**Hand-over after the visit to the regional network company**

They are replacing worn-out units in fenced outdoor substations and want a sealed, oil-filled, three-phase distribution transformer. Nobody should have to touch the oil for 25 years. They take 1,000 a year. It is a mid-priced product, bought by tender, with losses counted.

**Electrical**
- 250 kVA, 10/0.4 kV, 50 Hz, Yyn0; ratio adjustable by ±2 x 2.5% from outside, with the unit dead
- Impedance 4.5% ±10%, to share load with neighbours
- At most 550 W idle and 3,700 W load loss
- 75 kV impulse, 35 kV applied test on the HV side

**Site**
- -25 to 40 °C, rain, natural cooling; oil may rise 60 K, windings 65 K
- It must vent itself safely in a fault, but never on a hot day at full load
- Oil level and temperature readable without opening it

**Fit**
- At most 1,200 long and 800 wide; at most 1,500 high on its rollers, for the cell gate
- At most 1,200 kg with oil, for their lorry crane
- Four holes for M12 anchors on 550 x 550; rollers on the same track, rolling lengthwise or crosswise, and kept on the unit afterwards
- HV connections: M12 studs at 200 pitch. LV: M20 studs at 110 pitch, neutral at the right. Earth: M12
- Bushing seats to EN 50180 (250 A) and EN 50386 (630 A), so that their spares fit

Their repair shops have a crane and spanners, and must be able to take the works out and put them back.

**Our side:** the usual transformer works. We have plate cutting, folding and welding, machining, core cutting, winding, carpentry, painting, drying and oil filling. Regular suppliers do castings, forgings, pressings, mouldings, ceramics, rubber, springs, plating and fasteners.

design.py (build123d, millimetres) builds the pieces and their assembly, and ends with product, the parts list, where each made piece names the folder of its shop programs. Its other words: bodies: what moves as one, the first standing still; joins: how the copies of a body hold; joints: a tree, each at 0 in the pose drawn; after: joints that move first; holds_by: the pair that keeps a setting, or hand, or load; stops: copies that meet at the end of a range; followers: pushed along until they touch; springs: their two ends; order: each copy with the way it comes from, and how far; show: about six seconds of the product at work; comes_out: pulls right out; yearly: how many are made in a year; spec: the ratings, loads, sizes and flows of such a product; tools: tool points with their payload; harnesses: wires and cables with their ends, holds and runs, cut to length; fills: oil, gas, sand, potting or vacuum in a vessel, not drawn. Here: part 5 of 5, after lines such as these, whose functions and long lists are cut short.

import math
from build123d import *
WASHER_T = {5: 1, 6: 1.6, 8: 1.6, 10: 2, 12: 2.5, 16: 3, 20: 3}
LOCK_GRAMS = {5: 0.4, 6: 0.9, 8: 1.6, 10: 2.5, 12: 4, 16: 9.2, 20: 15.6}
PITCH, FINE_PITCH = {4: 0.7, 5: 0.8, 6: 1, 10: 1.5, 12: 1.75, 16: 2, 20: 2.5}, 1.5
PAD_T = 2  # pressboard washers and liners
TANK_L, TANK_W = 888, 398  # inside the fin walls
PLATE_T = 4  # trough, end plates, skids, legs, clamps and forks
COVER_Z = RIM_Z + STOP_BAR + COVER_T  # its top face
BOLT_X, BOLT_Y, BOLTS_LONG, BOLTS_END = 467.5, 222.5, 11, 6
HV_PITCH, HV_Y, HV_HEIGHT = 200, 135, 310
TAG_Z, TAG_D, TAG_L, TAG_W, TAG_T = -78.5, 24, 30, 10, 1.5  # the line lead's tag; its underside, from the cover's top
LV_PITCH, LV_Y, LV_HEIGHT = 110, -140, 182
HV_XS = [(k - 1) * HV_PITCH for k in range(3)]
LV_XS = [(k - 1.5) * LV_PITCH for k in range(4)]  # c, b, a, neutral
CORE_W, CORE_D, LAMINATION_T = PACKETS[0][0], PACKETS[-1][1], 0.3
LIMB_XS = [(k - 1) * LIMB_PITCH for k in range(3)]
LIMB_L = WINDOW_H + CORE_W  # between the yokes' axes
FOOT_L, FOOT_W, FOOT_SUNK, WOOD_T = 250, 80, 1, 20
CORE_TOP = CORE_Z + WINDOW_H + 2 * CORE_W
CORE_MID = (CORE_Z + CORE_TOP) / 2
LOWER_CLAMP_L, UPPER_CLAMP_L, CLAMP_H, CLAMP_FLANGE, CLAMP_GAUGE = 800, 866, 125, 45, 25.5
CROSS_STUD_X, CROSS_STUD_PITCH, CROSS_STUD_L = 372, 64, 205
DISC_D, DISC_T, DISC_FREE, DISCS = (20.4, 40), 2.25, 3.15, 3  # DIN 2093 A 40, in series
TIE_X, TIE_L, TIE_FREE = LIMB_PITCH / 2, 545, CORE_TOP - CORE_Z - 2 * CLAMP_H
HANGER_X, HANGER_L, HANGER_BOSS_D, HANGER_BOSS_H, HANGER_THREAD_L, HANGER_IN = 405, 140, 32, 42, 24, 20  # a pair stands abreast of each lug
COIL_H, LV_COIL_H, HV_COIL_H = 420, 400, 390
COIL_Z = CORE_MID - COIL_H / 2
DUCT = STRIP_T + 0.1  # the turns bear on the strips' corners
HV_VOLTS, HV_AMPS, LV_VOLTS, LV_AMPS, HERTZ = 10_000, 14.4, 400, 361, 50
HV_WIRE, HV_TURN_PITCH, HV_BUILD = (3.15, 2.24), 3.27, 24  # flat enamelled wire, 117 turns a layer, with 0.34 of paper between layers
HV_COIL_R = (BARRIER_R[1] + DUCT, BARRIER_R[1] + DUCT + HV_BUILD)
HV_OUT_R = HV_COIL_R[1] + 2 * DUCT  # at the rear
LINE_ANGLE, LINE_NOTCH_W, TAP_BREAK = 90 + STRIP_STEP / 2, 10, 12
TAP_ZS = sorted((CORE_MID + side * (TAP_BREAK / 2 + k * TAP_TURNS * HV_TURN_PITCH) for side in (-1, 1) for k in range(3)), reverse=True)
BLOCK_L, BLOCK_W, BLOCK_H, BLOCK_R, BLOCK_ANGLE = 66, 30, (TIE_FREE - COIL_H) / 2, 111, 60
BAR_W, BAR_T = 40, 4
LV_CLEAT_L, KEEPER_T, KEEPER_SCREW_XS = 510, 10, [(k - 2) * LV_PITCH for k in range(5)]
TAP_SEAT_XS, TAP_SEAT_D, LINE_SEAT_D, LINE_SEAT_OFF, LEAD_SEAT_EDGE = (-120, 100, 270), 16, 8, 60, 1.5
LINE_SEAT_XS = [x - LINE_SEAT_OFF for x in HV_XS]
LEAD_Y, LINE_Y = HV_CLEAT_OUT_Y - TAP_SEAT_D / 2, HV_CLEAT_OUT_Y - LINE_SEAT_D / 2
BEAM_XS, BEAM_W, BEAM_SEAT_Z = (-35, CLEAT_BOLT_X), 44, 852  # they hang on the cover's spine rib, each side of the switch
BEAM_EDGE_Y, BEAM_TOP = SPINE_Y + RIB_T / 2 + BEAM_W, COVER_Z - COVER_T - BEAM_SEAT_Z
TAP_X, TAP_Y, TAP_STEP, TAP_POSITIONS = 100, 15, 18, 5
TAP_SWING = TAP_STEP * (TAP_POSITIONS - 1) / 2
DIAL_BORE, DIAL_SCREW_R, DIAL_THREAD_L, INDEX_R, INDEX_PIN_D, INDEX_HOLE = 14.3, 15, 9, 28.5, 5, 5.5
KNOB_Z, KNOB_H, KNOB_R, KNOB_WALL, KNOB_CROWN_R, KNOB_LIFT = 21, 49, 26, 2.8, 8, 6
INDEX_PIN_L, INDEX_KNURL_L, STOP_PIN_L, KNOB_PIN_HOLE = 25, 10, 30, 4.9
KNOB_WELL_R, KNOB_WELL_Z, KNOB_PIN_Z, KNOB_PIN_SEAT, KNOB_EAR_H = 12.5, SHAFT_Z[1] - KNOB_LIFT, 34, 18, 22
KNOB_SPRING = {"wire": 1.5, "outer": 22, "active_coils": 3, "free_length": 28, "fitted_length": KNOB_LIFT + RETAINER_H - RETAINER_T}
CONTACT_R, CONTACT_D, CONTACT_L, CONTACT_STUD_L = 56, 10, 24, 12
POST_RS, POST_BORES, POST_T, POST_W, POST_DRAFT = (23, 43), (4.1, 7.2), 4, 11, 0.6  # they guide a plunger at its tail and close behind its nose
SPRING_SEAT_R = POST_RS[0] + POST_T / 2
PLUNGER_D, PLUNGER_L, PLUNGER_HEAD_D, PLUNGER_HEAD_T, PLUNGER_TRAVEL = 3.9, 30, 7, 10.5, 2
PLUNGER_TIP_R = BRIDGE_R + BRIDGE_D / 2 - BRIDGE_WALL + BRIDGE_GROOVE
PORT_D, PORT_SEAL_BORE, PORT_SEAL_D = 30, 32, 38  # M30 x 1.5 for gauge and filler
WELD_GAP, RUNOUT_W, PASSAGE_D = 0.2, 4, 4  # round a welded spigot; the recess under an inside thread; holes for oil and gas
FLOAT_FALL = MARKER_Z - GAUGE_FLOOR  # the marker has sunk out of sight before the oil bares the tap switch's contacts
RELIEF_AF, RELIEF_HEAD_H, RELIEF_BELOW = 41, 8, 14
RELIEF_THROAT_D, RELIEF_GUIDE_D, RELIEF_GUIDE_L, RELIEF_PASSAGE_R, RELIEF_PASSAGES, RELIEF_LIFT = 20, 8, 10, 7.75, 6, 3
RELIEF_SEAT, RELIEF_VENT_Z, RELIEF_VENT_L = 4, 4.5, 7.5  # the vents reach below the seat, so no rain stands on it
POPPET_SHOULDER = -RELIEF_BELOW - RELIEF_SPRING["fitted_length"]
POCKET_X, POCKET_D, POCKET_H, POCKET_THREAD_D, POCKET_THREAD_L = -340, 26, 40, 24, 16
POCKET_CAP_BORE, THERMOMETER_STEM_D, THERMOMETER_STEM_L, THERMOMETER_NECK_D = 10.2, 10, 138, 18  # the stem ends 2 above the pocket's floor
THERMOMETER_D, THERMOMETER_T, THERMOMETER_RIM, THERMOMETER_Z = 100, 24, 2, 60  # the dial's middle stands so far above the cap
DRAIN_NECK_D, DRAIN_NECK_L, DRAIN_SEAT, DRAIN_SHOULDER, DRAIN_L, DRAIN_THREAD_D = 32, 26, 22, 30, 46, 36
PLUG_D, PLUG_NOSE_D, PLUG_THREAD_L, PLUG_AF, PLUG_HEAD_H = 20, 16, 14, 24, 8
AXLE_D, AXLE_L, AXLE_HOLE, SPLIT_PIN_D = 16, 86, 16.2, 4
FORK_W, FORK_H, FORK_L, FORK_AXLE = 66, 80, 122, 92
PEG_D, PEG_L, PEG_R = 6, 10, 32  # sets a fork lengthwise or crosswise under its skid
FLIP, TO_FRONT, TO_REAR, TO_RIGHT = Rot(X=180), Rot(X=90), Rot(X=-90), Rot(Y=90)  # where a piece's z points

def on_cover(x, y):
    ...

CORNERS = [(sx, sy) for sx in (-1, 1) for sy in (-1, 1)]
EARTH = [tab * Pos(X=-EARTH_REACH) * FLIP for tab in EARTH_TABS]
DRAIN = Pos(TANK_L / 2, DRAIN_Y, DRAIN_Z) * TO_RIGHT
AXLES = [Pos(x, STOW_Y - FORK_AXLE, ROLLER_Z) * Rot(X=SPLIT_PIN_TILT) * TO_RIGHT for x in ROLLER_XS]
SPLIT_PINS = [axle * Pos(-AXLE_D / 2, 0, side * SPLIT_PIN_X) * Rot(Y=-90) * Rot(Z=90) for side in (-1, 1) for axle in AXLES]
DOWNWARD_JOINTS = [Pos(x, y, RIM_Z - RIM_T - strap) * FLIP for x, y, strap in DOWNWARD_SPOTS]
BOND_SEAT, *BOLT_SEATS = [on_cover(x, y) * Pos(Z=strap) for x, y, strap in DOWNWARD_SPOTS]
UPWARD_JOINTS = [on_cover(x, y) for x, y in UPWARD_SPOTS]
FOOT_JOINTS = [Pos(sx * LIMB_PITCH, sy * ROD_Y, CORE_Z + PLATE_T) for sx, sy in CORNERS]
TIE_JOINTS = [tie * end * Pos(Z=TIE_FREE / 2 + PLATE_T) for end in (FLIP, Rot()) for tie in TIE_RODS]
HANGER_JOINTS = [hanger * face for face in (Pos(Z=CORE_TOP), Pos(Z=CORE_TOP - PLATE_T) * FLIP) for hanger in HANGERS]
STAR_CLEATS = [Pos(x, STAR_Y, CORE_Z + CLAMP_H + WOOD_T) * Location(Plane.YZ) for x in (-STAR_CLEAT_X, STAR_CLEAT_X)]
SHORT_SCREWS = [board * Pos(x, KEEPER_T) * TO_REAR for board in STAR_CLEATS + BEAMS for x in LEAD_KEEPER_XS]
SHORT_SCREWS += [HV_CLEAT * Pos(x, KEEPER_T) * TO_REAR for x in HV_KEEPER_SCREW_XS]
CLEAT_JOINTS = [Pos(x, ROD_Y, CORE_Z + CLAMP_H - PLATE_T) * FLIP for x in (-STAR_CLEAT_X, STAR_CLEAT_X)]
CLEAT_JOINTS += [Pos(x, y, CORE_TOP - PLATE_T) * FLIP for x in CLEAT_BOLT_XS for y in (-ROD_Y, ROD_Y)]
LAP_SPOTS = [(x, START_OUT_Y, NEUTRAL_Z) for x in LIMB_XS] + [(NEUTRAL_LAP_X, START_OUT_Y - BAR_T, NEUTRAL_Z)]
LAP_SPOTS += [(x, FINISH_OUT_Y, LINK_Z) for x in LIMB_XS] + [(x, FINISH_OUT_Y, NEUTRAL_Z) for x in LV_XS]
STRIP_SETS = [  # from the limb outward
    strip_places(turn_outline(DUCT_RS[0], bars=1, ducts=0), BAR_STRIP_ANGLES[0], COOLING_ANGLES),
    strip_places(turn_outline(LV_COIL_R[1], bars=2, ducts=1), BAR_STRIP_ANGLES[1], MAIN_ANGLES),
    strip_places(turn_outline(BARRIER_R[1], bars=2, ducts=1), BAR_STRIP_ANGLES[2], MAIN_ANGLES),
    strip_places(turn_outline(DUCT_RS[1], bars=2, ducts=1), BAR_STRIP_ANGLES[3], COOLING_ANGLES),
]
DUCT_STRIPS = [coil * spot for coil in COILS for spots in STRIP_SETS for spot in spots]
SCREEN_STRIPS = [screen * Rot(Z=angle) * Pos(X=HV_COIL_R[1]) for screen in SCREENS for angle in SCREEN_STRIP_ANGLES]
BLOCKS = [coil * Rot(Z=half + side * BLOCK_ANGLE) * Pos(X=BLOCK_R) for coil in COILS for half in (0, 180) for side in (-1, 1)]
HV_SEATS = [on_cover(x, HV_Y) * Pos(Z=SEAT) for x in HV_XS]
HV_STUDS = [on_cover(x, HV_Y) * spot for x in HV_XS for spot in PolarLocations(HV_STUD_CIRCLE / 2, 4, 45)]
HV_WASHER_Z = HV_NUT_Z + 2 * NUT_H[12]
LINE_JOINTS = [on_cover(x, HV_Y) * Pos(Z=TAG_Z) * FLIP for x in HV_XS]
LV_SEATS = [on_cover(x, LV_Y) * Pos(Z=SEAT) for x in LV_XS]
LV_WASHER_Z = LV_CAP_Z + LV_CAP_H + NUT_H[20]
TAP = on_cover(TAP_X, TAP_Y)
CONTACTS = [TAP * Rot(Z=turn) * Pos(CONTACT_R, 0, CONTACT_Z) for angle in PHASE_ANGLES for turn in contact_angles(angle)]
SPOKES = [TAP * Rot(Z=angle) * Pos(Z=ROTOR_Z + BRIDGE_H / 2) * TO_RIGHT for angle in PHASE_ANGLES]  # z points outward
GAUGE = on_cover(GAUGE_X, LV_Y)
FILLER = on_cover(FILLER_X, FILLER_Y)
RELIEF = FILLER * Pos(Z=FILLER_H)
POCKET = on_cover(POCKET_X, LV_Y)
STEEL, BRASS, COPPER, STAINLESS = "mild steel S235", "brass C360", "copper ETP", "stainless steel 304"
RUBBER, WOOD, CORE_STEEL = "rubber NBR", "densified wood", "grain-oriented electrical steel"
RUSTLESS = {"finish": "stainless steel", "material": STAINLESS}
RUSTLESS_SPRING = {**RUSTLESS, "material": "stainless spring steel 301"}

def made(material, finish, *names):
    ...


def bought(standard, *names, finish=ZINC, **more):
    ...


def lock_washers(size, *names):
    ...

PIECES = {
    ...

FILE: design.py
    **made(COPPER, "tin", "Neutral bar", "Link a", "Link b", "Link c", "Neutral link", "Earth strap", "Lead tag"),
    **made("laminated busbar copper", "tin", "Flexible link"),

    **bought("ISO4017 M5x10", "Tap lead screw", finish="brass"),
    **bought("ISO4017 M6x14", "Switch screw"),
    **bought("ISO4017 M8x20", "Strap bolt"),
    **bought("ISO4017 M8x40", "Cleat bolt"),
    **bought("ISO4017 M8x65", "Beam bolt"),
    **bought("ISO4017 M10x25", "Bar bolt"),
    **bought("ISO4017 M10x30", "Cover bolt"),
    **bought("ISO4017 M10x40", "Bond bolt", "Upward bolt"),
    **bought("ISO4017 M12x30", "Roller bolt"),
    **bought("ISO4017 M12x40", "Earth bolt", finish="stainless steel"),
    **bought("ISO4762 M4x10", "Dial screw", finish="stainless steel"),
    **bought("ISO10642 M6x25", "Retainer screw", finish="stainless steel"),
    **bought("ISO10642 M10x40", "Foot screw"),
    **bought("WOOD 4x35", "Keeper screw", finish="brass"),
    **bought("WOOD 4x30", "Short keeper screw", finish="brass"),
    **bought(f"ROD M12x{CROSS_STUD_L}", "Cross stud"),
    **bought(f"ROD M12x{TIE_L}", "Tie rod"),
    **bought(f"ROD M16x{HANGER_L}", "Hanger"),
    **bought("ISO4032 M5", "Contact nut", finish="brass"),
    **bought("ISO4032 M6", "Relief nut", finish="brass"),
    **bought("ISO4032 M8", "Strap nut", "Cleat nut"),
    **bought("ISO4032 M10", "Cover nut", "Ring nut", "Foot nut", "Bar nut"),
    **bought("ISO4032 M12", "Earth nut", finish="stainless steel"),
    **bought("ISO4032 M12", "Roller nut", "Cross nut", "Tie nut", "Tie lock nut"),
    **bought("ISO4032 M12", "HV nut", "HV lead nut", finish="brass"),
    **bought("ISO4032 M16", "Hanger lock nut", "Hanger nut"),
    **bought("ISO4032 M20", "LV nut", "Link nut", finish="brass"),
    **bought("ISO7089 M5", "Contact washer", "Tap lead washer", finish="brass"),
    **bought("ISO7089 M6", "Relief washer", finish="brass"),
    **bought("ISO7089 M6", "Switch washer"),
    **bought("ISO7089 M8", "Strap washer", "Cleat washer", "Beam washer"),
    **bought("ISO7089 M10", "Cover washer", "Ring washer", "Foot washer", "Bar washer"),
    **bought("ISO7089 M12", "Earth washer", finish="stainless steel"),
    **bought("ISO7089 M12", "Roller washer", "Tie washer"),
    **bought("ISO7089 M12", "HV washer", "HV lead washer", finish="brass"),
    **bought("ISO7089 M16", "Hanger washer"),
    **bought("ISO7089 M20", "LV washer", "Link washer", finish="brass"),
    **bought("large washer ISO7093 M12, 37 x 3, zinc steel", "Cross washer", material="mild steel", grams=22.2),
    **bought(f"disc spring DIN 2093 A, 40 x 20.4 x 2.25, {DISC_FREE} high when free, 6500 N", "Clamp disc spring",
             finish="phosphated steel", material="spring steel 51CrV4", grams=16.4),
    **lock_washers(5, "Tap lead lock washer", "Contact lock washer"),
    **lock_washers(6, "Switch lock washer", "Relief lock washer"),
    **lock_washers(8, "Strap lock washer", "Cleat lock washer"),
    **lock_washers(10, "Cover lock washer", "Ring lock washer", "Bar lock washer", "Foot lock washer"),
    **lock_washers(12, "Roller lock washer", "Cross lock washer", "HV lead lock washer"),
    **lock_washers(16, "Hanger lock washer"),
    **lock_washers(20, "Link lock washer"),
    **bought("spring lock washer M12, DIN 127 B, bronze", "HV lock washer", finish="brass", material="phosphor bronze", grams=4.5),
    **bought("spring lock washer M12, DIN 127 B, stainless", "Earth lock washer", **RUSTLESS, grams=LOCK_GRAMS[12]),
    **bought("spring lock washer M4, DIN 127 B, stainless", "Dial lock washer", **RUSTLESS, grams=0.2),
    **bought("RIVET 3x3", "Rivet", finish="aluminium"),
    **bought(f"grooved pin {PEG_D} x {PEG_L}, grooved full length, stainless, DIN 1473", "Fork peg", **RUSTLESS, grams=2.2),
    **bought(f"grooved pin {INDEX_PIN_D} x {STOP_PIN_L}, grooved half length, stainless, ISO 8741", "Stop pin", **RUSTLESS, grams=4.6),
    **bought("slotted spring pin ISO 8752 4 x 24, heavy duty, stainless", "Cross pin", **RUSTLESS_SPRING, grams=1.4),
    **bought("opened split pin ISO1234 4 x 25, in 16 mm pin, zinc-plated steel", "Split pin", material="mild steel", grams=2.9, set=True),
    **bought("shaft circlip DIN 471 14 x 1, groove 13.4 x 1.1, stainless", "Shaft circlip", **RUSTLESS_SPRING, grams=0.65, flexible=True),
    **bought("ORING 14x2.5", "Shaft O-ring", finish="black rubber", material=RUBBER),
    **bought(f"bimetal dial thermometer to 120 C, dial {THERMOMETER_D}, stem {THERMOMETER_STEM_D} x {THERMOMETER_STEM_L} downward, stainless",
             "Dial thermometer", **RUSTLESS, grams=300),
}


def copies(name, last, first=1):
    return [f"{name}-{k}" for k in range(first, last + 1)]


def share(name, count, index):
    """The index-th run of count copies, from 0."""
    return copies(name, (index + 1) * count, index * count + 1)


def point(place, x=0.0, y=0.0, z=0.0):
    return list((place * Pos(x, y, z)).position)


def way(place):
    return list(place.z_axis.direction)


# ================================================================ Joins
def joined(kind, one, others):
    return [[other, one, kind] for other in others]


def duct_strips(k, layer):
    """The strips of coil k: in its LV duct (0), inside and outside its barrier (1, 2), or in its HV duct (3)."""
    counts = [len(spots) for spots in STRIP_SETS]
    return share("Duct strip", sum(counts), k - 1)[sum(counts[:layer]):][:counts[layer]]


PHASES, LIMBS = (1, 2, 3), ["Outer limb-1", "Centre limb-1", "Outer limb-2"]
OUTER_STRIPS = copies("Duct strip", len(DUCT_STRIPS + SCREEN_STRIPS), len(DUCT_STRIPS) + 1)
SCREENED = {1: ("End screen-1", OUTER_STRIPS[:3]), 3: ("End screen-2", OUTER_STRIPS[3:])}  # by phase
GUSSETED = {f"Lower clamp-{k}": share("Gusset", 4, k - 1) for k in (1, 2)}
GUSSETED |= {f"Upper clamp-{k}": share("Gusset", 4, k + 1) + share("Gusset", 4, k + 3) for k in (1, 2)}
JOINS = [
    # The tank is MAG welded; seams against the oil are continuous. Stainless pieces are welded on with 309L wire.
    *joined("weld", "Trough-1", ["End plate-1", "Drain end plate-1", *copies("Skid", 2), *copies("Locator", 2), *copies("Long fin wall", 2)]),
    *joined("weld", "Trough-1", copies("Long brace", 2)),

    *joined("weld", "End plate-1", ["End leg-1", "Earth tab-1", "End brace-1", "End fin wall-1"]),
    *joined("weld", "Drain end plate-1", ["End leg-2", "Drain body-1", "End brace-2", "End fin wall-2"]),
    *[[f"Long {piece}-{a}", f"End {piece}-{b}", "weld"] for piece in ("fin wall", "rim") for a in (1, 2) for b in (1, 2)],
    *[join for side in ("Long", "End") for k in (1, 2) for join in (
        *joined("weld", f"{side} fin wall-{k}", [f"{side} fin rod-{k}", f"{side} fin rod-{k + 2}", f"{side} rim-{k}"]),
        [f"{side} gasket stop-{k}", f"{side} rim-{k}", "weld"])],
    *[[f"Lashing loop-{k + 1}", rim, "weld"] for k in range(4) for rim in (f"Long rim-{k % 2 + 1}", f"End rim-{k // 2 + 1}")],
    ["Plate carrier-1", "Long fin wall-1", "weld"],
    *joined("weld", "Bond pad-1", ["Long rim-1", "End rim-1"]), ["Bond pad-2", "Cover-1", "weld"],
    *joined("weld", "Cover-1", [*copies("Cover insert", 3), *copies("Lifting lug", 2), *copies("Hanger boss", 4), "Earth tab-2"]),
    *[join for k in (1, 2) for join in (
        *joined("weld", f"Hanger rib-{k}", ["Cover-1", f"Lug rib-{k}", f"Hanger boss-{k}", f"Hanger boss-{k + 2}"]),
        *joined("weld", f"Lug rib-{k}", ["Cover-1", f"Cross rib-{k}"]))],
    *joined("weld", "Cover-1", [*copies("Cross rib", 2), "Spine rib-1"]), *joined("weld", "Spine rib-1", copies("Cross rib", 2)),
    *joined("weld", "Cover-1", ["Tap boss-1", "Gauge boss-1", "Filler neck-1", "Thermometer pocket-1"]),
    *joined("weld", "Cover-1", copies("Bushing stud", 12)),  # drawn-arc stud welds
    *[join for clamp, gussets in GUSSETED.items() for join in joined("weld", clamp, gussets)],
    # The collars are silver brazed by torch, not soft soldered
    *[[f"HV collar-{k}", f"HV stem-{k}", "solder"] for k in PHASES],
    *[[f"LV collar-{k}", f"LV stem-{k}", "solder"] for k in (*PHASES, 4)],
    *[[f"HV stem sleeve-{k}", f"HV stem-{k}", "glue"] for k in PHASES],
    *[[f"Tie sleeve-{k}", f"Tie rod-{k}", "glue"] for k in range(1, 5)],
    *[[f"Roller bolt-{k}", f"Fork-{k}", "weld"] for k in range(1, 5)],  # before plating; no spanner reaches its head when the roller is set crosswise
    *[[f"Fork peg-{k}", f"Fork-{k}", "press"] for k in range(1, 5)],
    *[[f"Split pin-{k + 1}", f"Axle-{k % 4 + 1}", "stake"] for k in range(8)],  # not peened: the legs are bent over the axle
    *joined("press", "Tap knob-1", ["Index pin-1", "Stop pin-1"]),
    *joined("press", "Tap shaft-1", copies("Cross pin", 2)),
    ["Float-1", "Float rod-1", "glue"],
    ["Relief seal-1", "Relief poppet-1", "glue"],
    ["Drain seal-1", "Drain plug-1", "glue"],
    ["Drain cap seal-1", "Drain cap-1", "glue"],
    ["Dial thermometer-1", "Pocket cap-1", "glue"],  # silicone, which also keeps rain out of the pocket
    *[[f"Step strip-{k}", f"Clamp liner-{k}", "glue"] for k in range(1, 5)],
    *[join for k, yoke in enumerate(("Yoke-1", "Top yoke-1")) for join in joined("glue", yoke, share("Step strip", 2, k) + share("Yoke band", 4, k))],
    *[join for k in range(4) for join in joined("glue", f"Yoke shield-{k + 1}", share("Yoke band", 2, k))],
    *[join for k in range(2) for join in joined("glue", f"Core foot-{k + 1}", share("Foot pad", 2, k))],
    *[[f"Phase board-{k}", f"Yoke shield-{k}", "glue"] for k in (1, 2)],
    *[join for k, limb in enumerate(LIMBS) for join in joined("glue", limb, share("Limb wedge", 2, k))],
    *joined("glue", "Switch shield-1", share("Yoke band", 4, 1)),
    *[join for end in range(6) for join in joined("glue", f"HV end ring-{end + 1}", share("Coil block", 4, end))],
    *[join for k, (screen, strips) in SCREENED.items() for join in joined("glue", f"HV coil-{k}", strips) + joined("glue", screen, strips)],
    # The foil is TIG welded to its bars, and the resin-dotted paper bonds each coil as it is dried.
    *[join for k in PHASES for join in (
        *joined("weld", f"LV coil-{k}", [f"Start bar-{k}", f"Finish bar-{k}"]),
        *joined("glue", f"LV coil-{k}", [f"Limb sleeve-{k}", *duct_strips(k, 0), f"LV end ring-{k}", f"LV end ring-{k + 3}"]),
        *joined("glue", f"Barrier-{k}", duct_strips(k, 1) + duct_strips(k, 2)),
        *[[strip, f"Finish bar-{k}" if n < 2 else f"LV coil-{k}", "glue"] for n, strip in enumerate(duct_strips(k, 1))],
        *joined("glue", f"HV coil-{k}", [*duct_strips(k, 2), *duct_strips(k, 3), f"HV end ring-{k}", f"HV end ring-{k + 3}"]))],
]

# ================================================================ Order of assembly
ABOVE, BELOW, FRONT, REAR, LEFT, RIGHT = [0, 0, 1], [0, 0, -1], [0, -1, 0], [0, 1, 0], [-1, 0, 0], [1, 0, 0]
COVER_FASTENING = ("Cover washer", "Cover lock washer", "Cover nut")


def put(side, travel, *lots):
    """One step for each lot, a copy or a list of them, all from one side."""
    return [{"put": lot if isinstance(lot, list) else [lot], "from": side, "travel": travel} for lot in lots]


def led(path, *lots):
    """One step for each lot that comes in round a corner; the moves lead from its place outward."""
    return [{"put": lot, "path": path} for lot in lots]


def into_clamp(rise, joints, first, *pieces):
    """Washers and nuts that come in by a clamp's open side, and then along their studs. The joints are those of the copies from first on."""
    sides = {side: [k for k, joint in enumerate(joints, first) if side * joint.position.Y > 0] for side in (-1, 1)}
    return [step for side, numbers in sides.items() if numbers
            for step in led([[0, 0, rise], [0, side * TANK_W / 3, 0]], *[[f"{piece}-{k}" for k in numbers] for piece in pieces])]


def group(name, first, *steps):
    return {"group": name, "steps": [{"put": [first]}, *steps]}


def coil_steps(k):
    return [group(
        f"coil {k}", f"LV coil-{k}",
        *put(ABOVE, COIL_H + 20, f"Finish bar-{k}", f"Start bar-{k}"), {"put": [f"LV end ring-{k}", f"LV end ring-{k + 3}"], "in_place": "wound"},
        *put(BELOW, COIL_H + 10, f"Limb sleeve-{k}", duct_strips(k, 0), duct_strips(k, 1), f"Barrier-{k}", duct_strips(k, 2)),
        *put(BELOW, COIL_H + 10, f"HV end ring-{k + 3}", f"HV coil-{k}", f"HV end ring-{k}", duct_strips(k, 3)),
        *put(LEFT if k == 1 else RIGHT, 20, *reversed(SCREENED.get(k, ()))),
    ), *put(ABOVE, LIMB_L, f"@coil {k}")]


def upper_blocks(side):
    return [name for name, block in zip(share("Coil block", len(BLOCKS), 1), BLOCKS) if side * block.position.Y > 0]


def yoke_band_steps(level):
    liners = [led([[0, side * PAD_T, 0], [0, 0, CORE_W if level else -CORE_W]], [liner])[0] for side, liner in zip((-1, 1), share("Clamp liner", 2, level))]
    return [*put(ABOVE if level else BELOW, CLAMP_H, share("Step strip", 2, level)), {"put": share("Yoke band", 4, level), "in_place": "wound"}, *liners]


def yoke_clamp_steps(clamp, level):
    clamps, fastening = copies(clamp, 2), ("Cross washer", "Cross lock washer", "Cross nut")
    return [
        *[group(f"welded {name}", name, *put(side, CLAMP_FLANGE, GUSSETED[name])) for name, side in zip(clamps, (FRONT, REAR))],
        *put(ABOVE if level else BELOW, CLAMP_H + 10, *[f"@welded {name}" for name in clamps]),
        *put(FRONT, CROSS_STUD_L, share("Clamp spacer", 4, level), share("Cross stud", 4, level)),
        *put(FRONT, 40, *[share("Clamp disc spring", 4, 2 * k + level) for k in range(DISCS)]),
        *put(FRONT, 30, *[share(piece, 4, level) for piece in fastening]), *put(REAR, 30, *[share(piece, 4, level + 2) for piece in fastening]),
    ]


def hv_bushing_steps(k):
    fastening = ("Ring washer", "Ring lock washer", "Ring nut")
    claws = [put(list(stud.x_axis.direction), 30, claw)[0] for stud, claw in zip(HV_STUDS, share("Claw", 4, k - 1))]
    return [
        group(f"HV stem {k}", f"HV stem-{k}", *put(ABOVE, 130, f"HV collar-{k}"), *put(BELOW, 300, f"HV stem sleeve-{k}")),
        group(
            f"HV bushing {k}", f"HV porcelain-{k}",
            *put(BELOW, 400, f"HV collar pad-{k}", f"@HV stem {k}", f"HV lead nut-{k}"),
            *put(ABOVE, 90, f"HV stem seal-{k}", f"HV cap pad-{k}", f"HV cap-{k}", f"HV nut-{k}"),
            *put(BELOW, 140, f"Clamp ring-{k}"), *claws,
        ),
        *put(ABOVE, 170, f"HV gasket stop-{k}", f"HV foot gasket-{k}", f"@HV bushing {k}"),
        *led([[0, 0, 25], [0, 80, 0]], *[share(piece, 2, 2 * k - 2) for piece in fastening]),
        *led([[0, 0, 25], [0, -80, 0]], *[share(piece, 2, 2 * k - 1) for piece in fastening]),
    ]


def lv_bushing_steps(k):
    return [
        group(f"LV stem {k}", f"LV stem-{k}", *put(BELOW, 60, f"LV collar-{k}")),
        *put(ABOVE, 60, f"LV foot gasket-{k}", f"LV porcelain-{k}"),
        *put(BELOW, 250, f"LV cover pad-{k}", f"LV lower porcelain-{k}", f"LV collar pad-{k}", f"@LV stem {k}"),
        *put(ABOVE, 130, f"LV head gasket-{k}", f"LV seat washer-{k}", f"LV stem seal-{k}", f"LV cap-{k}", f"LV nut-{k}"),
    ]


def contact_steps(k):
    out = way(SPOKES[k - 1])
    return [
        *put(out, 30, f"Contact spring-{k}", f"Contact plunger-{k}"),
        {"put": [f"Contact ring-{k}"], "from": ABOVE, "travel": 20, "aside": {f"Contact plunger-{k}": [-v for v in out]}},
    ]


def roller_steps(k):
    return [
        group(
            f"roller {k}", f"Fork-{k}", *put(REAR, 15, f"Fork peg-{k}"), *put(FRONT, FORK_L + 30, f"Roller bolt-{k}", f"Roller-{k}"),
            *put(LEFT, AXLE_L, f"Axle-{k}"), *put(way(SPLIT_PINS[0]), 30, [f"Split pin-{k}", f"Split pin-{k + 4}"]),
        ),
        *put(FRONT, 40, f"@roller {k}"), *put(REAR, 30, f"Roller washer-{k}", f"Roller lock washer-{k}", f"Roller nut-{k}"),
    ]


def lap_nut_steps(k, drop, depth):
    """A lap's washers and nut go in behind the bar, round its inner edge."""
    path = [[0, 15.2, 0], [-math.copysign(35, LAP_SPOTS[k - 1][0]), 0, -drop], [0, -depth, 0]]
    return led(path, [f"Bar washer-{k + len(LAP_SPOTS)}"], [f"Bar lock washer-{k}"], [f"Bar nut-{k}"])


def cover_nut_steps():
    """The nuts pass between the cover's skirts and the fins; at the corners, over the lashing loops."""
    lots = {}
    for number, joint in enumerate(DOWNWARD_JOINTS, 1):
        side = int(joint.position.X / (BOLT_X - 1)), int(joint.position.Y / (BOLT_Y - 1))
        lots.setdefault(side, []).append(number)
    steps = []
    for (sx, sy), numbers in lots.items():
        for piece, corner_drop in zip(COVER_FASTENING, (18, 18, 14)):
            steps += led([[0, 0, -corner_drop if sx and sy else -26], [200 * sx, 200 * sy, 0]], [f"{piece}-{k}" for k in numbers])
    return steps


TANK_STEPS = [
    {"put": ["Trough-1"]},
    *put(BELOW, 20, copies("Skid", 2)), *put(ABOVE, 150, copies("Locator", 2), copies("Long brace", 2)),
    *put(LEFT, 30, "End plate-1", "End leg-1", "Earth tab-1"), *put(RIGHT, 30, "Drain end plate-1", "Drain body-1", "End leg-2"),
    *put(ABOVE, 30, copies("End brace", 2)), *put(LEFT, 30, "End fin wall-1"), *put(RIGHT, 30, "End fin wall-2"),
    *put(FRONT, 30, "Long fin wall-1"), *put(REAR, 30, "Long fin wall-2"),
    *put(BELOW, 20, copies("Long fin rod", 2) + copies("End fin rod", 2)),
    *put(ABOVE, 20, copies("Long fin rod", 4, 3) + copies("End fin rod", 4, 3)),
    *put(ABOVE, 50, copies("Long rim", 2), copies("End rim", 2), copies("Long gasket stop", 2), copies("End gasket stop", 2)),
    *put(BELOW, 20, "Bond pad-1"),
    *[put([sx, sy, 0], 60, loop)[0] for (sx, sy), loop in zip(CORNERS, copies("Lashing loop", 4))],
    *put(FRONT, 20, "Plate carrier-1"),
    group("drain plug", "Drain plug-1", *put(LEFT, 10, "Drain seal-1")),
    group("drain cap", "Drain cap-1", *put(LEFT, 25, "Drain cap seal-1")),
    *put(RIGHT, 50, "@drain plug", "@drain cap"),
]

COVER_GROUP = group(
    "cover", "Cover-1",
    *put(ABOVE, 120, copies("Cover insert", 3), copies("Lifting lug", 2), "Gauge boss-1", "Filler neck-1", "Thermometer pocket-1"),
    *put(ABOVE, 20, copies("Bushing stud", 12), "Bond pad-2"), *put(REAR, 20, "Earth tab-2"),
    *put(BELOW, 50, "Tap boss-1", copies("Hanger rib", 2), copies("Hanger boss", 4), copies("Lug rib", 2), copies("Cross rib", 2), "Spine rib-1"),
    *put(REAR, 70, copies("Lead beam", 2), copies("Beam washer", 2), copies("Beam bolt", 2)),
    *put(FRONT, 20, copies("Cleat lock washer", 10, 9), copies("Cleat nut", 10, 9)),
    *[step for k in PHASES for step in hv_bushing_steps(k)],
    *put(BELOW, 25, copies("HV lead washer", 3), copies("Lead tag", 3)),
    *put(BELOW, 25, copies("HV lead washer", 6, 4), copies("HV lead lock washer", 3), copies("HV lead nut", 6, 4)),
    *[step for k in (*PHASES, 4) for step in lv_bushing_steps(k)],
    *put(BELOW, 150, *[copies(piece, 4) for piece in ("Flexible link", "Link washer", "Link lock washer", "Link nut")]),
    group("switch base", "Switch base-1", *put(BELOW, 20, copies("Fixed contact", 18)),
          *put(ABOVE, 60, copies("Contact washer", 18), copies("Contact lock washer", 18), copies("Contact nut", 18))),
    *put(BELOW, 70, "@switch base", copies("Switch washer", 3), copies("Switch lock washer", 3), copies("Switch screw", 3), "Shaft O-ring-2"),
    group("rotor", "Switch rotor-1", *put(ABOVE, 40, "Tap shaft-1"), *put(RIGHT, 30, "Cross pin-1"),
          *[step for k in PHASES for step in contact_steps(k)]),
    *put(BELOW, 150, "@rotor"),
    *put(ABOVE, 60, "Shaft O-ring-1", "Tap dial-1", copies("Dial lock washer", 2), copies("Dial screw", 2), "Shaft circlip-1"),
    *put(RIGHT, 30, "Cross pin-2"),
    # The tap leads are screwed to the switch, bent to shape and laid into their beams here, on the bench.
    *put(BELOW, 19, copies("Tap lead washer", 18), copies("Tap lead lock washer", 18), copies("Tap lead screw", 18)),
    *put(REAR, 25, copies("Lead keeper", 4, 3), share("Short keeper screw", 4, 1)),
    *put(BELOW, HANGER_L, *[copies(piece, 4) for piece in ("Hanger", "Hanger lock nut", "Hanger nut", "Hanger lock washer", "Hanger washer")]),
)

ACTIVE_GROUP = group(
    "active part", "Yoke-1",
    *put(ABOVE, CORE_W + 10, LIMBS),
    *yoke_band_steps(0), *yoke_clamp_steps("Lower clamp", 0),
    *put(BELOW, 50, copies("Core foot", 2), copies("Foot screw", 4), copies("Foot pad", 4)),
    *into_clamp(25, FOOT_JOINTS, 1, "Foot washer", "Foot lock washer", "Foot nut"),
    *put(ABOVE, 45, copies("Star cleat", 2), copies("Cleat washer", 2), copies("Cleat bolt", 2)),
    *into_clamp(-20, CLEAT_JOINTS[:2], 1, "Cleat lock washer", "Cleat nut"),
    *put(ABOVE, LIMB_L + 20, copies("Yoke shield", 2), copies("Coil block", 12)),
    *[step for k in PHASES for step in coil_steps(k)],
    *put(ABOVE, LIMB_L + 20, copies("Limb wedge", 6), copies("Phase board", 2)),
    *put(ABOVE, CORE_W + 10, "Top yoke-1"), *yoke_band_steps(1), *put(FRONT, TANK_W, copies("Yoke shield", 4, 3)),
    *put(FRONT, 2 * BLOCK_L, upper_blocks(-1)), *put(REAR, 2 * BLOCK_L, upper_blocks(1)),
    *put(ABOVE, 25, copies("Lead keeper", 2), share("Short keeper screw", 4, 0)),
    *put(ABOVE, TIE_L + CORE_W, copies("Tie rod", 4), copies("Tie sleeve", 4)),
    *yoke_clamp_steps("Upper clamp", 1),
    *into_clamp(-35, TIE_JOINTS[:4], 1, "Tie washer", "Tie nut", "Tie lock nut"),
    *into_clamp(35, TIE_JOINTS[4:], 5, "Tie washer", "Tie nut", "Tie lock nut"),
    *put(ABOVE, 40, "Earth strap-1", "Strap washer-1", "Strap bolt-1", ["LV cleat-1", "HV cleat-1"], "Switch shield-1"),
    *put(ABOVE, 45, copies("Cleat washer", 8, 3), copies("Cleat bolt", 8, 3)),
    *led([[0, 0, -20], [-BAR_W, 0, -15], [0, -TANK_W / 3, 0]], ["Strap lock washer-1"], ["Strap nut-1"]),
    *into_clamp(-20, CLEAT_JOINTS[2:], 3, "Cleat lock washer", "Cleat nut"),
    *put(FRONT, 70, "Neutral bar-1", "Neutral link-1", copies("Bar washer", 4), copies("Bar bolt", 4)),
    *[step for k in (1, 2, 3, 4) for step in lap_nut_steps(k, 45, 90)],
    COVER_GROUP, *put(ABOVE, 150, "@cover"),
    *into_clamp(-36, HANGER_JOINTS[4:], 5, "Hanger washer", "Hanger lock washer", "Hanger nut"),
    *put(FRONT, 70, ["Link a-1", "Link b-1", "Link c-1"], copies("Bar washer", 11, 5), copies("Bar bolt", 11, 5)),
    *[step for k in (5, 6, 7) for step in lap_nut_steps(k, 45, 60)], *[step for k in (8, 9, 10, 11) for step in lap_nut_steps(k, 0, 60)],
    *put(FRONT, 40, "Link keeper-1", copies("Keeper screw", len(KEEPER_SCREW_XS))),
    # The tap leads hang down behind the HV cleat. They and the line leads are laid into its notches from the rear, and are brazed.
    *put(REAR, 40, "HV keeper-1", copies("Short keeper screw", len(SHORT_SCREWS), 9)),
    # Here the active part is dried at 110 C, and its blocks are shimmed tight. Float and knob don't bear that heat, and follow.
    group("float", "Float-1", *put(ABOVE, 40, "Float rod-1")),
    *led([[0, 0, -80], [0, -TANK_W / 2, 0]], ["@float"]), *put(ABOVE, 60, "Level marker-1", "Port seal-1", "Gauge dome-1"),
)

DOWNWARD, UPWARD = len(DOWNWARD_JOINTS), len(UPWARD_JOINTS)
ORDER = [
    *TANK_STEPS,
    *put(ABOVE, 20, "Cover gasket-1"), ACTIVE_GROUP, *put(ABOVE, COVER_Z, "@active part"),
    *put(FRONT, 40, "Bond strap-1"), *put(ABOVE, 40, ["Bond bolt-1", *copies("Cover bolt", len(BOLT_SEATS))]), *cover_nut_steps(),
    *put(BELOW, 41, copies("Upward bolt", UPWARD)),
    *put(ABOVE, 30, *[copies(piece, DOWNWARD + UPWARD, DOWNWARD + 1) for piece in COVER_FASTENING]),
    group("knob", "Tap knob-1", *put(BELOW, 20, ["Index pin-1", "Stop pin-1"])),
    *put(ABOVE, 60, "@knob", "Knob spring-1", "Spring retainer-1", "Retainer screw-1"),
    # Here the tank is filled in a vacuum chamber, through the neck that the relief valve then shuts.
    group("poppet", "Relief poppet-1", *put(BELOW, 60, "Relief seal-1")),
    group("relief valve", "Relief body-1", *put(ABOVE, 70, "@poppet", "Relief cap-1"),
          *put(BELOW, 35, "Relief spring-1", "Relief washer-1", "Relief lock washer-1", "Relief nut-1")),
    *put(ABOVE, 60, "Port seal-2", "@relief valve", "Pocket cap-1"),
    *put(ABOVE, THERMOMETER_STEM_L + 20, "Dial thermometer-1"),
    *put(ABOVE, 60, copies("HV nut", 6, 4), copies("HV washer", 3), copies("HV washer", 6, 4), copies("HV lock washer", 3), copies("HV nut", 9, 7)),
    *put(ABOVE, 80, copies("LV washer", 4), copies("LV washer", 8, 5), copies("LV nut", 8, 5), copies("LV nut", 12, 9)),
    *put(ABOVE, 40, copies("Earth washer", 2), copies("Earth bolt", 2)),
    *led([[0, 0, -32], [-120, 0, 0]], ["Earth washer-3"], ["Earth lock washer-1"], ["Earth nut-1"]),
    *led([[0, 0, -32], [0, 40, 0], [0, 0, 100]], ["Earth washer-4"], ["Earth lock washer-2"], ["Earth nut-2"]),
    *put(FRONT, 20, "Rating plate-1", copies("Rivet", 4)),
    group("stowed rollers", "Stowage bar-1", *[step for k in range(1, 5) for step in roller_steps(k)],
          *put(FRONT, 20, copies("Stowage bracket", 2)), *put(REAR, 35, copies("Roller bolt", 6, 5)),
          *put(FRONT, 30, copies("Roller washer", 6, 5), copies("Roller lock washer", 6, 5), copies("Roller nut", 6, 5))),
    *put(FRONT, 200, "@stowed rollers"), *put(BELOW, 32, copies("Roller bolt", 8, 7)),
    *put(ABOVE, 30, copies("Roller washer", 8, 7), copies("Roller lock washer", 8, 7), copies("Roller nut", 8, 7)),
]

# ================================================================ Leads
# HV: 10 kV, 14.4 A from the network. The line lead goes from each stem's tag to the start of its coil; six tap leads go from the coil's
#     outer layer to the fixed contacts, where the ring bridges the layer's break; the star link joins the coils' ends.
# LV: 400 V, 361 A to the load, by bars, links and flexible links. Earth: strap, upper clamp, hangers, cover, bond strap, tank, earth bolt.
# The station's HV fuses and LV breaker protect the transformer; it carries none of its own.
LEAD = "1x6 brown crepe paper cable"  # one copper wire of 6 mm2; its ends are brazed to coils and tags
TAP_LEAD_D, LINE_LEAD_D = 5, 6.8  # 1.1 of paper on the taps, which lie within 620 V of the star point; 2 on line leads and star links
TAP_ORDER = (3, 4, 2, 5, 1, 6)  # the taps, counted from the top, on a phase's six contacts: each step leaves out 25 turns more
BEAM_SEAT_Y, CLEAT_Z = BEAM_EDGE_Y - TAP_SEAT_D / 2, CORE_TOP + WOOD_T / 2
BUNDLE_ANGLE, TAP_ASIDE, STAR_ASIDE = 75, 10, 1.5  # round the coil: the bundle of tap leads, the taps to each side of it, and the star links
LEAD_SLANT, LINE_SLANT, TAG_OUT = 30, 22, [-3, 1, -1]  # how leads leave a coil's face, its end, and a tag
STAR_END_Z = CORE_MID - HV_COIL_H / 2 + LINE_LEAD_D / 2
TAPE_R, TAPE_ZS, GATHER_Z = HV_OUT_R + TAP_SEAT_D / 2, [TAP_ZS[n] - 25 for n in (3, 1, 0)], COIL_Z + COIL_H + 20  # a bundle is taped to its coil
BEAM_SIDES = {1: (BEAM_XS[0], 1), 3: (BEAM_XS[1], -1)}  # by phase: the beam that its bundle passes, and which way
FAN_GAP, SWEEP = 25, 35  # from a beam's middle to where the bundle parts, and to where it turns in
RISE_Z = CORE_TOP - 50  # from here the bundles rise straight into the cleat
TAP_BRANCHES = [(74, "gather"), (70, "tape3"), (67, "tape2"), (78, "tape2"), (67, "tape1"), (143, "tape1")]  # from each tap to its bundle
BUNDLE_RUN = ["tape1", 94, "tape2", 82, "tape3", 87, "gather"]
SIDE_TAILS, REAR_TAILS = (91, 70, 58, 62, 81, 104), (96, 72, 54)  # from where a bundle parts to each contact
TAP_LENGTHS = [(207, 254, SIDE_TAILS), (168, 50, REAR_TAILS + REAR_TAILS[::-1]), (161, 244, SIDE_TAILS[::-1])]
LINE_LENGTHS = [(204, 64), (201, 64), (242, 64)]  # coil to cleat, cleat to tag
STAR_LENGTHS = (185, 108)  # from a cleat to the outer coil, and to the middle one


def on_coil(k, angle, radius, z):
    return Pos(LIMB_XS[k - 1], 0, z) * Rot(Z=angle) * Pos(X=radius)


def coil_end(k, place):
    """The lead leaves along the place's z."""
    return {"on": f"HV coil-{k}", "by": "weld", "at": point(place), "out": way(place)}


def dressed(*via):
    return {"via": list(via), "dressed": True}


def lead(net, start, end, diameter):
    return {"kind": LEAD, "d": diameter, "from": start, "to": end, "cores": [[net, "1", "1", "brown", HV_AMPS]]}


def tap_harness(k):
    x, (rise, reach, tails), later = TAP_SEAT_XS[k - 1], TAP_LENGTHS[k - 1], {"after": "Hanger nut-5"}
    ends = {f"coil{n}": coil_end(k, on_coil(k, BUNDLE_ANGLE + TAP_ASIDE * (-1) ** n, HV_OUT_R, z) * Rot(Y=LEAD_SLANT)) | later for n, z in enumerate(TAP_ZS, 1)}
    holds = {f"tape{n}": {"by": "tape", "on": f"HV coil-{k}", "at": point(on_coil(k, BUNDLE_ANGLE, TAPE_R, z)), "along": ABOVE, **later}
             for n, z in enumerate(TAPE_ZS, 1)}
    holds["gather"] = {"at": point(on_coil(k, BUNDLE_ANGLE, LEAD_Y, GATHER_Z)), "along": ABOVE}
    holds["cleat"] = {"by": "HV cleat-1", "at": [x, LEAD_Y, CLEAT_Z], "along": ABOVE, **later}
    runs = [dressed(f"coil{n}", *branch) for n, branch in enumerate(TAP_BRANCHES, 1)]
    runs += [dressed(*BUNDLE_RUN), dressed("gather", rise, [x, LEAD_Y, RISE_Z], "cleat")]
    if k in BEAM_SIDES:
        beam, side = BEAM_SIDES[k]
        holds["beam"] = {"by": f"Lead beam-{k // 2 + 1}", "at": [beam, BEAM_SEAT_Y, BEAM_SEAT_Z], "along": [side, 0, 0]}
        holds["fan"] = {"at": [beam + side * FAN_GAP, BEAM_SEAT_Y, BEAM_SEAT_Z], "along": [side, 0, 0]}
        runs += [dressed("cleat", reach, [x, LEAD_Y, BEAM_SEAT_Z], [beam - side * SWEEP, BEAM_SEAT_Y, BEAM_SEAT_Z], "beam"), dressed("beam", FAN_GAP, "fan")]
    else:
        holds["fan"] = {"at": [x, LEAD_Y - FAN_GAP, BEAM_SEAT_Z], "along": FRONT}
        runs.append(dressed("cleat", reach, [x, LEAD_Y, BEAM_SEAT_Z], "fan"))
    for n, tail in enumerate(tails, 1):
        number = len(tails) * (k - 1) + n
        lug = CONTACTS[number - 1] * Pos(Z=-CONTACT_L) * TO_RIGHT
        ends[f"contact{n}"] = {"on": f"Fixed contact-{number}", "by": "ring M5", "at": point(lug), "out": way(lug), "row": BELOW}
        runs.append(dressed("fan", tail, f"contact{n}"))
    cables = [lead(f"T{k}{tap}", f"coil{tap}", f"contact{n}", TAP_LEAD_D) for n, tap in enumerate(TAP_ORDER, 1)]
    return {"name": f"Tap leads {k}", "after": "Cross pin-2", "ends": ends, "holds": holds, "runs": runs, "cables": cables}


def line_harness(k):
    x, (rise, reach) = LINE_SEAT_XS[k - 1], LINE_LENGTHS[k - 1]
    start = on_coil(k, LINE_ANGLE, HV_COIL_R[0] + DUCT + HV_WIRE[1] / 2, CORE_MID + HV_COIL_H / 2) * Rot(Y=LINE_SLANT)
    tag = {"on": f"Lead tag-{k}", "by": "solder", "at": point(LINE_JOINTS[k - 1], x=-TAG_L, z=-TAG_T / 2), "out": TAG_OUT}
    return {
        "name": f"Line lead {k}", "after": "Hanger nut-5", "ends": {"coil": coil_end(k, start) | {"by": "lead"}, "tag": tag},
        "holds": {"cleat": {"by": "HV cleat-1", "at": [x, LINE_Y, CLEAT_Z], "along": ABOVE}},
        "runs": [["coil", rise, point(on_coil(k, LINE_ANGLE, LEAD_Y, CORE_TOP - CLAMP_H)), "cleat", reach, "tag"]],
        "cables": [lead(f"L{k}", "tag", "coil", LINE_LEAD_D)],
    }


def star_harness(n):
    """From the end of coil n, through a cleat, to the end of the next coil."""
    ends = {name: coil_end(k, on_coil(k, 90 + side * STAR_ASIDE, HV_OUT_R, STAR_END_Z) * Rot(X=-side * 90) * Rot(Y=LEAD_SLANT))
            for name, k, side in (("left", n, -1), ("right", n + 1, 1))}
    return {
        "name": f"Star link {n}", "after": "Top yoke-1", "ends": ends,
        "holds": {"cleat": {"by": f"Star cleat-{n}", "at": point(STAR_CLEATS[n - 1], y=-LINE_SEAT_D / 2), "along": RIGHT}},
        "runs": [["left", STAR_LENGTHS[n - 1], "cleat", STAR_LENGTHS[2 - n], "right"]],
        "cables": [lead("STAR", "left", "right", LINE_LEAD_D)],
    }


RELIEF_BAR = 0.35  # the tank's highest pressure, while the open valve blows off a fault's gas
DRAIN_OPEN, DRAIN_PLUG_OUT, DRAIN_CAP_OFF, POCKET_CAP_OFF = 2 * 360, 10 * 360, 12 * 360, 11 * 360
FITTINGS_OPEN = {"oil level": -FLOAT_FALL, "relief": RELIEF_LIFT, "pocket cap": 4 * 360, "drain cap": 8 * 360, "drain": DRAIN_OPEN}

product = {
    "name": "Hermetic oil-filled distribution transformer 250 kVA 10/0.4 kV",
    "yearly": 1000,
    "pieces": PIECES,
    "bodies": {
        "tank": ["Trough-1"],
        "tap shaft": ["Tap shaft-1", "Switch rotor-1", "Shaft circlip-1", "Spring retainer-1", "Retainer screw-1", "Knob spring-1",
                      *copies("Cross pin", 2), *copies("Contact spring", 3)],
        "knob": ["Tap knob-1", "Index pin-1", "Stop pin-1"],
        **{f"contact {k}": [f"Contact ring-{k}", f"Contact plunger-{k}"] for k in PHASES},
        **{f"roller {k}": [f"Roller-{k}"] for k in range(1, 5)},
        "float": ["Float rod-1", "Float-1", "Level marker-1"],
        "poppet": ["Relief poppet-1", "Relief seal-1", "Relief washer-1", "Relief lock washer-1", "Relief nut-1"],
        "drain plug": ["Drain plug-1", "Drain seal-1"],
        "drain cap": ["Drain cap-1", "Drain cap seal-1"],
        "pocket cap": ["Pocket cap-1", "Dial thermometer-1"],
    },
    "joins": JOINS,
    "joints": [
        {"name": "tap", "type": "hinge", "on": "tank", "moves": "tap shaft", "at": point(TAP), "axis": ABOVE,
         "range": [-TAP_SWING, TAP_SWING], "after": {"knob lift": KNOB_LIFT}, "holds_by": ["Index pin-1", "Tap dial-1"]},
        {"name": "knob lift", "type": "slide", "on": "tap shaft", "moves": "knob", "at": point(TAP, z=KNOB_PIN_Z), "axis": ABOVE, "range": [0, KNOB_LIFT]},
        *[{"name": f"contact {k}", "type": "slide", "on": "tap shaft", "moves": f"contact {k}", "at": point(spoke, z=POST_RS[1]),
           "axis": way(spoke), "range": [-PLUNGER_TRAVEL, 0]} for k, spoke in zip(PHASES, SPOKES)],
        *[{"name": f"roller {k}", "type": "hinge", "on": "tank", "moves": f"roller {k}", "at": point(axle), "axis": RIGHT}
          for k, axle in enumerate(AXLES, 1)],
        {"name": "oil level", "type": "slide", "on": "tank", "moves": "float", "at": point(GAUGE), "axis": ABOVE,
         "range": [-FLOAT_FALL, 0], "holds_by": "load"},
        {"name": "relief", "type": "slide", "on": "tank", "moves": "poppet", "at": point(RELIEF, z=-RELIEF_BELOW), "axis": ABOVE, "range": [0, RELIEF_LIFT]},
        {"name": "drain", "type": "screw", "on": "tank", "moves": "drain plug", "at": point(DRAIN, z=DRAIN_L), "axis": RIGHT,
         "pitch": FINE_PITCH, "range": [0, DRAIN_PLUG_OUT], "after": {"drain cap": DRAIN_CAP_OFF}, "comes_out": True},
        {"name": "drain cap", "type": "screw", "on": "tank", "moves": "drain cap", "at": point(DRAIN, z=DRAIN_L), "axis": RIGHT,
         "pitch": FINE_PITCH, "range": [0, DRAIN_CAP_OFF], "comes_out": True},
        {"name": "pocket cap", "type": "screw", "on": "tank", "moves": "pocket cap", "at": point(POCKET, z=POCKET_H), "axis": ABOVE,
         "pitch": FINE_PITCH, "range": [0, POCKET_CAP_OFF], "comes_out": True},
    ],
    "stops": [
        *[{"joint": "tap", "at": end, "between": ["Stop pin-1", "Tap dial-1"]} for end in (-TAP_SWING, TAP_SWING)],
        {"joint": "knob lift", "at": 0, "between": ["Tap knob-1", "Cross pin-2"]},
        {"joint": "knob lift", "at": KNOB_LIFT, "between": ["Tap knob-1", "Spring retainer-1"]},
        {"joint": "oil level", "at": 0, "between": ["Float-1", "Gauge boss-1"]},
        {"joint": "oil level", "at": -FLOAT_FALL, "between": ["Level marker-1", "Gauge boss-1"]},
        {"joint": "relief", "at": 0, "between": ["Relief seal-1", "Relief body-1"]},
        {"joint": "relief", "at": RELIEF_LIFT, "between": ["Relief poppet-1", "Relief cap-1"]},
    ],
    "followers": [{"joint": f"contact {k}", "between": [f"Contact ring-{k}", *share("Fixed contact", TAP_POSITIONS + 1, k - 1)], "toward": 1} for k in PHASES],
    "springs": [
        {"copy": "Knob spring-1", "from": ["knob", point(TAP, z=KNOB_WELL_Z)], "to": ["tap shaft", point(TAP, z=KNOB_WELL_Z + KNOB_SPRING["fitted_length"])]},
        {"copy": "Relief spring-1", "from": ["poppet", point(RELIEF, z=POPPET_SHOULDER)], "to": ["tank", point(RELIEF, z=-RELIEF_BELOW)]},
        *[{"copy": f"Contact spring-{k}", "from": ["tap shaft", point(spoke, z=SPRING_SEAT_R)],
           "to": [f"contact {k}", point(spoke, z=PLUNGER_TIP_R - PLUNGER_HEAD_T)]} for k, spoke in zip(PHASES, SPOKES)],
    ],
    "harnesses": [*map(tap_harness, PHASES), *map(line_harness, PHASES), *map(star_harness, (1, 2))],
    "fills": [{"in": "Trough-1", "of": "mineral oil", "litres": 234}],
    "order": ORDER,
    "show": [
        {"move": {"knob lift": KNOB_LIFT}, "seconds": 0.4},
        {"move": {"tap": TAP_SWING}, "seconds": 0.8},
        {"move": {"tap": -TAP_SWING}, "seconds": 1.4},
        {"move": {"tap": 0}, "seconds": 0.8},
        {"move": {"knob lift": 0}, "seconds": 0.4},
        {"move": {**FITTINGS_OPEN, **{f"roller {k}": 180 for k in range(1, 5)}}, "seconds": 1.2},
        {"move": {**dict.fromkeys(FITTINGS_OPEN, 0), **{f"roller {k}": 360 for k in range(1, 5)}}, "seconds": 1.2},
    ],
    "spec": {
        "size": [1090, 795, 1248],
        "grams": 970_000,
        "volts": HV_VOLTS, "amps": LV_AMPS, "hz": HERTZ, "ka": 8, "bil_kv": 75, "cooling": "ONAN", "ip": "IP00",
        "watts_lost": 4250,  # the most that the rating allows; core 500, LV 1050, HV 1650, bars and stray 300 come to 3500, and top oil rises 55 K
        "swap": {"pull": ABOVE, "grip": "Lifting lug-1", "release": "cover bolts", "live": False, "tools": True},
        "loads": [*[{"on": lug, "newtons": 4800, "way": ABOVE} for lug in copies("Lifting lug", 2)], {"in": "Trough-1", "bar": RELIEF_BAR}],
        "flows": [
            {"of": "oil", "bar": 0.1, "in": point(DRAIN, z=1 - PLATE_T), "out": point(DRAIN, z=DRAIN_L + PLUG_HEAD_H), "bore": PASSAGE_D / 2,
             "open": {"drain cap": DRAIN_CAP_OFF, "drain": DRAIN_OPEN}, "shut": {"drain": 0}},
            {"of": "gas", "bar": RELIEF_BAR, "in": point(FILLER, x=PORT_D / 3), "out": point(RELIEF, y=RELIEF_AF / 2 - 1, z=RELIEF_VENT_Z),
             "bore": PASSAGE_D / 2, "open": {"relief": RELIEF_LIFT}, "shut": {"relief": 0}},
        ],
        "mates": [
            *[[f"HV washer-{k}", "stud M12", point(seat, z=HV_WASHER_Z + WASHER_T[12]), ABOVE] for k, seat in zip(PHASES, HV_SEATS)],
            ["LV stem-1", "stud M20", point(LV_SEATS[0], z=LV_WASHER_Z + WASHER_T[20]), ABOVE],
            *[[bolt, "stud M12", point(joint), BELOW] for bolt, joint in zip(copies("Earth bolt", 2), EARTH)],
            ["Cover-1", "tank hole 24/250", point(on_cover(HV_XS[1], HV_Y)), ABOVE],
            ["HV porcelain-2", "bushing 24/250", point(HV_SEATS[1]), BELOW],
            ["Cover-1", "tank hole 1/630", point(on_cover(LV_XS[0], LV_Y)), ABOVE],
            ["LV porcelain-1", "bushing 1/630", point(LV_SEATS[0]), BELOW],
        ],
    },
}
